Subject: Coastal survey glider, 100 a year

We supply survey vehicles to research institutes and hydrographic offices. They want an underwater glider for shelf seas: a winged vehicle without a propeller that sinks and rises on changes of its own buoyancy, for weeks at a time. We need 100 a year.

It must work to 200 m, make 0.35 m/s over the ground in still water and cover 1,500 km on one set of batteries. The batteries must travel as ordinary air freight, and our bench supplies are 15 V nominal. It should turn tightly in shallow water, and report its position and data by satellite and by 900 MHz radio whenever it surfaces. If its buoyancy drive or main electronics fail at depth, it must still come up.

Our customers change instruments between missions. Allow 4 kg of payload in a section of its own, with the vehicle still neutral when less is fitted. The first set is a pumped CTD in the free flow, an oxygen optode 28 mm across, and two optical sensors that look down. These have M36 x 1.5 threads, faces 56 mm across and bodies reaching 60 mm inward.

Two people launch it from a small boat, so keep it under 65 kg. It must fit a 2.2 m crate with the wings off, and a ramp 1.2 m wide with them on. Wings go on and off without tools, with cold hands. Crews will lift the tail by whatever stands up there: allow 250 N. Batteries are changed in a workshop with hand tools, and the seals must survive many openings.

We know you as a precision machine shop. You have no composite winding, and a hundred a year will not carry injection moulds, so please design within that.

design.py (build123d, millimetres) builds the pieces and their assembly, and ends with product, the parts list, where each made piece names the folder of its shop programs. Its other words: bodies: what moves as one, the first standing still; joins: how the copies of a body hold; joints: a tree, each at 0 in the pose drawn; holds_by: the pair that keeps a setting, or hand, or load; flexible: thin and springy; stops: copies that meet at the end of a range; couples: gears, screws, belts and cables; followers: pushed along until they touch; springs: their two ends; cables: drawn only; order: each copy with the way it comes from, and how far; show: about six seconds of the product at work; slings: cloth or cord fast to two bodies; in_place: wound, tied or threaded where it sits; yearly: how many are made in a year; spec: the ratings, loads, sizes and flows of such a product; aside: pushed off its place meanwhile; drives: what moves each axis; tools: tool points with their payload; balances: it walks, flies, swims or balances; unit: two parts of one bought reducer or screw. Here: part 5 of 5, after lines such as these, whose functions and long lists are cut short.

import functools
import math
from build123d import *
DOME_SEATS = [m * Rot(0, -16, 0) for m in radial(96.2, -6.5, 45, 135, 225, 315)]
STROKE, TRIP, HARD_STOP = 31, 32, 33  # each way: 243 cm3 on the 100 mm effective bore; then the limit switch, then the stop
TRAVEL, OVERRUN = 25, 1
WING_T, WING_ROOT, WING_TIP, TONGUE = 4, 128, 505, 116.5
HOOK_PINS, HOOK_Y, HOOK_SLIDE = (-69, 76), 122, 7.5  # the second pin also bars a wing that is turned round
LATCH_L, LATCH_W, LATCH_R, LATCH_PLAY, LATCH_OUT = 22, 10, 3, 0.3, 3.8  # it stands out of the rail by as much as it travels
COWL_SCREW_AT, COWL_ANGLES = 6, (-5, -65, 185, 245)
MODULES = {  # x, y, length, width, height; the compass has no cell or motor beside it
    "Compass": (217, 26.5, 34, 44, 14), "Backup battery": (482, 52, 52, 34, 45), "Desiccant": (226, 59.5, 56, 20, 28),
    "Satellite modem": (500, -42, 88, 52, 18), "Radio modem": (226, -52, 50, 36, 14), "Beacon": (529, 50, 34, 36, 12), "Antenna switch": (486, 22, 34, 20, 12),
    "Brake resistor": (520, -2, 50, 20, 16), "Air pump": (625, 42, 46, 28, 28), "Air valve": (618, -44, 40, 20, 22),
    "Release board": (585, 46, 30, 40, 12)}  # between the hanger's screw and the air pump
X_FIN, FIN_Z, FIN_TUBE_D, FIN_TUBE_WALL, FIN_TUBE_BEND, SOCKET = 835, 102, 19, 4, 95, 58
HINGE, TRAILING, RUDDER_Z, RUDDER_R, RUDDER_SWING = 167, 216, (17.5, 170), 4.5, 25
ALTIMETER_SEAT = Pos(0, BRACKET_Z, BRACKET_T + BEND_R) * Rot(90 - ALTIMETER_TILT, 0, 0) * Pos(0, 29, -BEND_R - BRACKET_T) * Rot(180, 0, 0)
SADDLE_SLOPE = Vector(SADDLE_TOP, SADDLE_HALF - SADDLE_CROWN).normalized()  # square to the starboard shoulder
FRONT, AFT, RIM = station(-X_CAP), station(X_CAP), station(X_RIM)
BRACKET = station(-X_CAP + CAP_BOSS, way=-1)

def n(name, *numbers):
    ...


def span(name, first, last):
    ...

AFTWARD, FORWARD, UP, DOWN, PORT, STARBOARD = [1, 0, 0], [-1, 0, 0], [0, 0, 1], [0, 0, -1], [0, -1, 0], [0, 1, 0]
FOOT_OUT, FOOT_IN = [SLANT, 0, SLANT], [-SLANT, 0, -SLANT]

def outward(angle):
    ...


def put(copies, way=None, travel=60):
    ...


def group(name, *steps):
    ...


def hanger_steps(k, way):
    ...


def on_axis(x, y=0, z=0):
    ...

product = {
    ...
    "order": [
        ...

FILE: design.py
        group("aft section",
              group("aft pack", put(n("Aft pack plate", 1)), put(span("Pack post", 4, 6), AFTWARD, 30), put(span("Post screw", 7, 9), FORWARD, 30), put(n("Aft battery"), AFTWARD, 270), put(n("Aft pack plate", 2), AFTWARD, 30), put(span("Post screw", 10, 12), AFTWARD, 30),
                    *[step for k, way in ((1, FORWARD), (2, AFTWARD)) for step in (
                        group(f"hanger {k}", *hanger_steps(k, way), put(n("Pivot bush", k), way, 40)), put([f"@hanger {k}"], way, 30), put(n("Roll clamp washer", k), way, 20), put(n("Roll clamp screw", k), way, 40))]),
              group("tray", put(n("Electronics tray")), put(n("Clinch nut", 11, 12), PORT, 15), put(n("Clinch nut", 13, 14), STARBOARD, 15), put(span("Standoff", 5, 8), DOWN, 20), put(n("Small grommet", 2), DOWN, 10), put(n("Large grommet"), DOWN, 10),
                    put(n("Main board") + [f"{name}-1" for name in MODULES], UP), put(span("Board screw", 5, 8), UP), put(span("Module screw", 1, 2 * len(MODULES)), DOWN, 20),
                    *[step for k, side, way in ((1, "starboard", STARBOARD), (3, "port", PORT)) for step in (
                        group(f"{side} stay", put(n(f"Tray stay {side}")), put(n("Clinch nut", 14 + k, 15 + k), FORWARD, 15)), put([f"@{side} stay"], way, 40), put(n("Stay screw", k, k + 1), way, 30))]),
              group("tray foot", *hanger_steps(3, AFTWARD)),
              group("aft plate", put(n("Aft plate")), put(n("Bottle clip", 3, 4) + n("Leak probe", 2) + n("Bond tag", 4), FORWARD, 30), put(span("Clip screw", 5, 8) + n("Probe screw", 2) + n("Bond screw", 4), FORWARD, 100),
                    put(["@tray"], FORWARD, 100), put(span("Tray screw", 1, 4), AFTWARD, 30)),
              put(n("Aft cap")), put(n("Hull dowel", 6), FORWARD, 40), put(n("Hull seal", 11), FORWARD, 40), put(n("Hull seal", 12), FORWARD, 40),
              put(span("Wet connector", 2, 5) + n("Depth sensor") + n("Air fitting") + n("Anode", 2), AFTWARD, 80),
              put(["@aft plate"], FORWARD, 80), put(span("Aft plate screw", 1, 4), FORWARD, 100),
              put(["@tray foot"], DOWN, 30), put(["@aft pack"], DOWN, 30), put(span("Hanger screw", 1, 6), UP),
              *[{"put": [f"@bottle {k}"], "path": [[0, 0, way * 12], [-33.5, 0, 0], [0, 0, way * 60]]} for k, way in ((3, 1), (4, -1))], put(n("Hull tube", 2), FORWARD, 500)),
        put(["@aft section"], AFTWARD, 100),
        group("tie rod", put(n("Tie rod")), put(n("Tie nut"), AFTWARD, 30)), put(["@tie rod"], AFTWARD, 1110),

        # The fin's leads are drawn through tube and dam. The tube's end is potted upright and open, and proved at 30 bar before the plug and the fin go on
        # The leads are then soldered to the antennas, the rudder lead's hole is stopped with sealant, and the blade is potted from the top
        group("fin", group("strobe", put(n("Strobe base")), put(n("Strobe lamp") + n("Strobe dome"), UP, 20), put(n("Lamp screw"), FORWARD, 30)),
              group("stock", put(n("Rudder stock")), put(span("Magnet", 1, 6), DOWN, 10), put(n("Magnet lid"), DOWN, 10)),
              group("rotor", put(n("Drive rotor")), put(span("Magnet", 7, 12) + n("Rotor washer"), UP, 10)),
              group("rudder drive", put(n("Pod cover")), put(n("Pod seal"), UP, 20), put(n("Rudder motor") + n("Rudder shaft"), UP, 30), put(n("Rudder motor screw", 1, 2), UP, 30), put(["@rotor"], UP, 20),
                    put(n("Drive housing"), UP, 40), put(span("Drive screw", 1, 4), DOWN, 30), put(n("Wet connector", 6), FORWARD, 90)),
              put(n("Fin tube")), put(n("Foot sleeve"), FOOT_IN, 40), put(n("Fin foot"), FOOT_IN, 40), put(n("Foot seal", 1), FOOT_IN, 30), put(n("Foot seal", 2), FOOT_IN, 30),
              put(n("Potting dam"), AFTWARD, 60), put(n("Tube potting")) | {"in_place": "poured"}, put(n("Fin plug"), FOOT_IN, 30),
              put(n("Strobe ring", 1), AFTWARD, 110), put(["@strobe"], AFTWARD, 110), put(n("Set screw", 4), DOWN, 50), put(n("Strobe ring", 2), AFTWARD, 90),
              put(n("Fin"), AFTWARD, 80), put(n("Radio antenna"), UP, 180), put(n("Potting")) | {"in_place": "poured"},
              put(n("Rudder"), AFTWARD, 70), put(n("Rudder pin"), UP, 60), put(n("Antenna base"), UP, 20), put(n("Patch antenna"), UP, 20), put(n("Antenna cap"), UP, 20),
              put(["@stock"], DOWN, 70), put(n("Stock pin"), PORT, 30), put(n("Stock washer"), DOWN, 40), put(["@rudder drive"], DOWN, 40), put(span("Cover screw", 1, 3), DOWN, 30)),
        group("tail gear",
              group("drop weight", put(n("Weight tube")), put(n("Spring seat"), FORWARD, 30), put(n("Ejector spring"), AFTWARD, 200), put(n("Drop weight"), AFTWARD, 120),
                    put(n("Release pin"), PORT, 20), put(n("Burn wire release"), PORT, 20), put(n("Release screw", 1, 2), PORT, 20)),
              put(n("Tail saddle")), put(n("Key tube"), AFTWARD, 100), put(["@drop weight"], AFTWARD, 240), put(n("Seat screw"), UP, 30), put(n("Optode body") + n("Optode head") + span("Foil screw", 1, 4), FORWARD, 180),
              put(n("Set screw", 1, 3), DOWN, 30), put(n("Set screw", 2), [0, SADDLE_SLOPE.X, SADDLE_SLOPE.Y], 30), put(n("Power plug"), AFTWARD, 160), put(n("Tail tray"), DOWN, 30), put(n("Saddle screw", 1, 2), DOWN, 40)),
        put(["@fin"], FOOT_OUT, 120), put(n("Foot screw"), FOOT_OUT, 60),
        # With the air valve latched shut, the hull is pumped out through a tube over the bare boss, and the plug is screwed home by a key through that tube
        put(n("Plug seal"), AFTWARD, 30), put(n("Vacuum plug"), AFTWARD, 30),
        put(n("Tail boom"), AFTWARD, 70), put(n("Boom screw", 1, 2), AFTWARD, 130),
        put(["@tail gear"], AFTWARD), put(n("Tail tray screw", 1, 2), AFTWARD, 360), put(n("Air bladder"), DOWN, 100), put(n("Bladder screw", 1, 2), UP, 140),
        put(n("Cowl"), AFTWARD, 420), *[put(n("Cowl screw", k + 1), outward(a)) for k, a in enumerate(COWL_ANGLES)],  # with its slit sprung open round the fin
        put(n("Altimeter bracket"), FORWARD, 20), put(n("Bracket screw", 1, 2), FORWARD, 80),
        put(n("Altimeter"), list((BRACKET * ALTIMETER_SEAT).z_axis.direction * -1), 40), put(n("Altimeter screw", 1, 2), list((BRACKET * ALTIMETER_SEAT).z_axis.direction), 30),
        put(n("Nose dome"), FORWARD, 130), *[put(n("Dome screw", k + 1), list((FRONT * m).z_axis.direction)) for k, m in enumerate(DOME_SEATS)],
        *[step for k, way in ((1, STARBOARD), (2, PORT)) for step in (
            group(f"rail {k}", put(n("Wing rail", k)), put(n("Latch spring", k), way, 30), put(n("Wing latch", k), way, 30), put(span("Hook pin", 3 * k - 2, 3 * k), UP, 30)),
            put([f"@rail {k}"], way), put(n("Rail screw", 2 * k - 1, 2 * k), way),
            {"put": n("Wing", k), "path": [[HOOK_SLIDE, 0, 0], [0, 60 * way[1], 0]], "aside": {f"Wing latch-{k}": [0, -LATCH_OUT * way[1], 0]}})],  # its heel presses the latch in, which springs out behind it
    ],
    "show": [{"move": {"buoyancy": STROKE, "pitch": -TRAVEL}, "seconds": 1.5}, {"move": {"rudder": RUDDER_SWING}, "seconds": 0.8}, {"move": {"rudder": -RUDDER_SWING}, "seconds": 1},
             {"move": {"buoyancy": -STROKE, "pitch": TRAVEL, "rudder": 0}, "seconds": 2}, {"move": {"buoyancy": 0, "pitch": 0}, "seconds": 1}],
    "spec": {"grams": 58000, "size": [None, 2 * WING_TIP, None], "volts": 15, "ip": 68,  # the mass is an estimate: 55 to 60 kg by fit
             "loads": [{"joint": "buoyancy", "newtons": 16000},  # sea and vacuum on the piston at 200 m
                       {"on": "Fin-1", "newtons": 250, "way": UP, "at": on_axis(X_FIN + 105, 0, FIN_Z)}]},  # the tail lifted by its fin
}
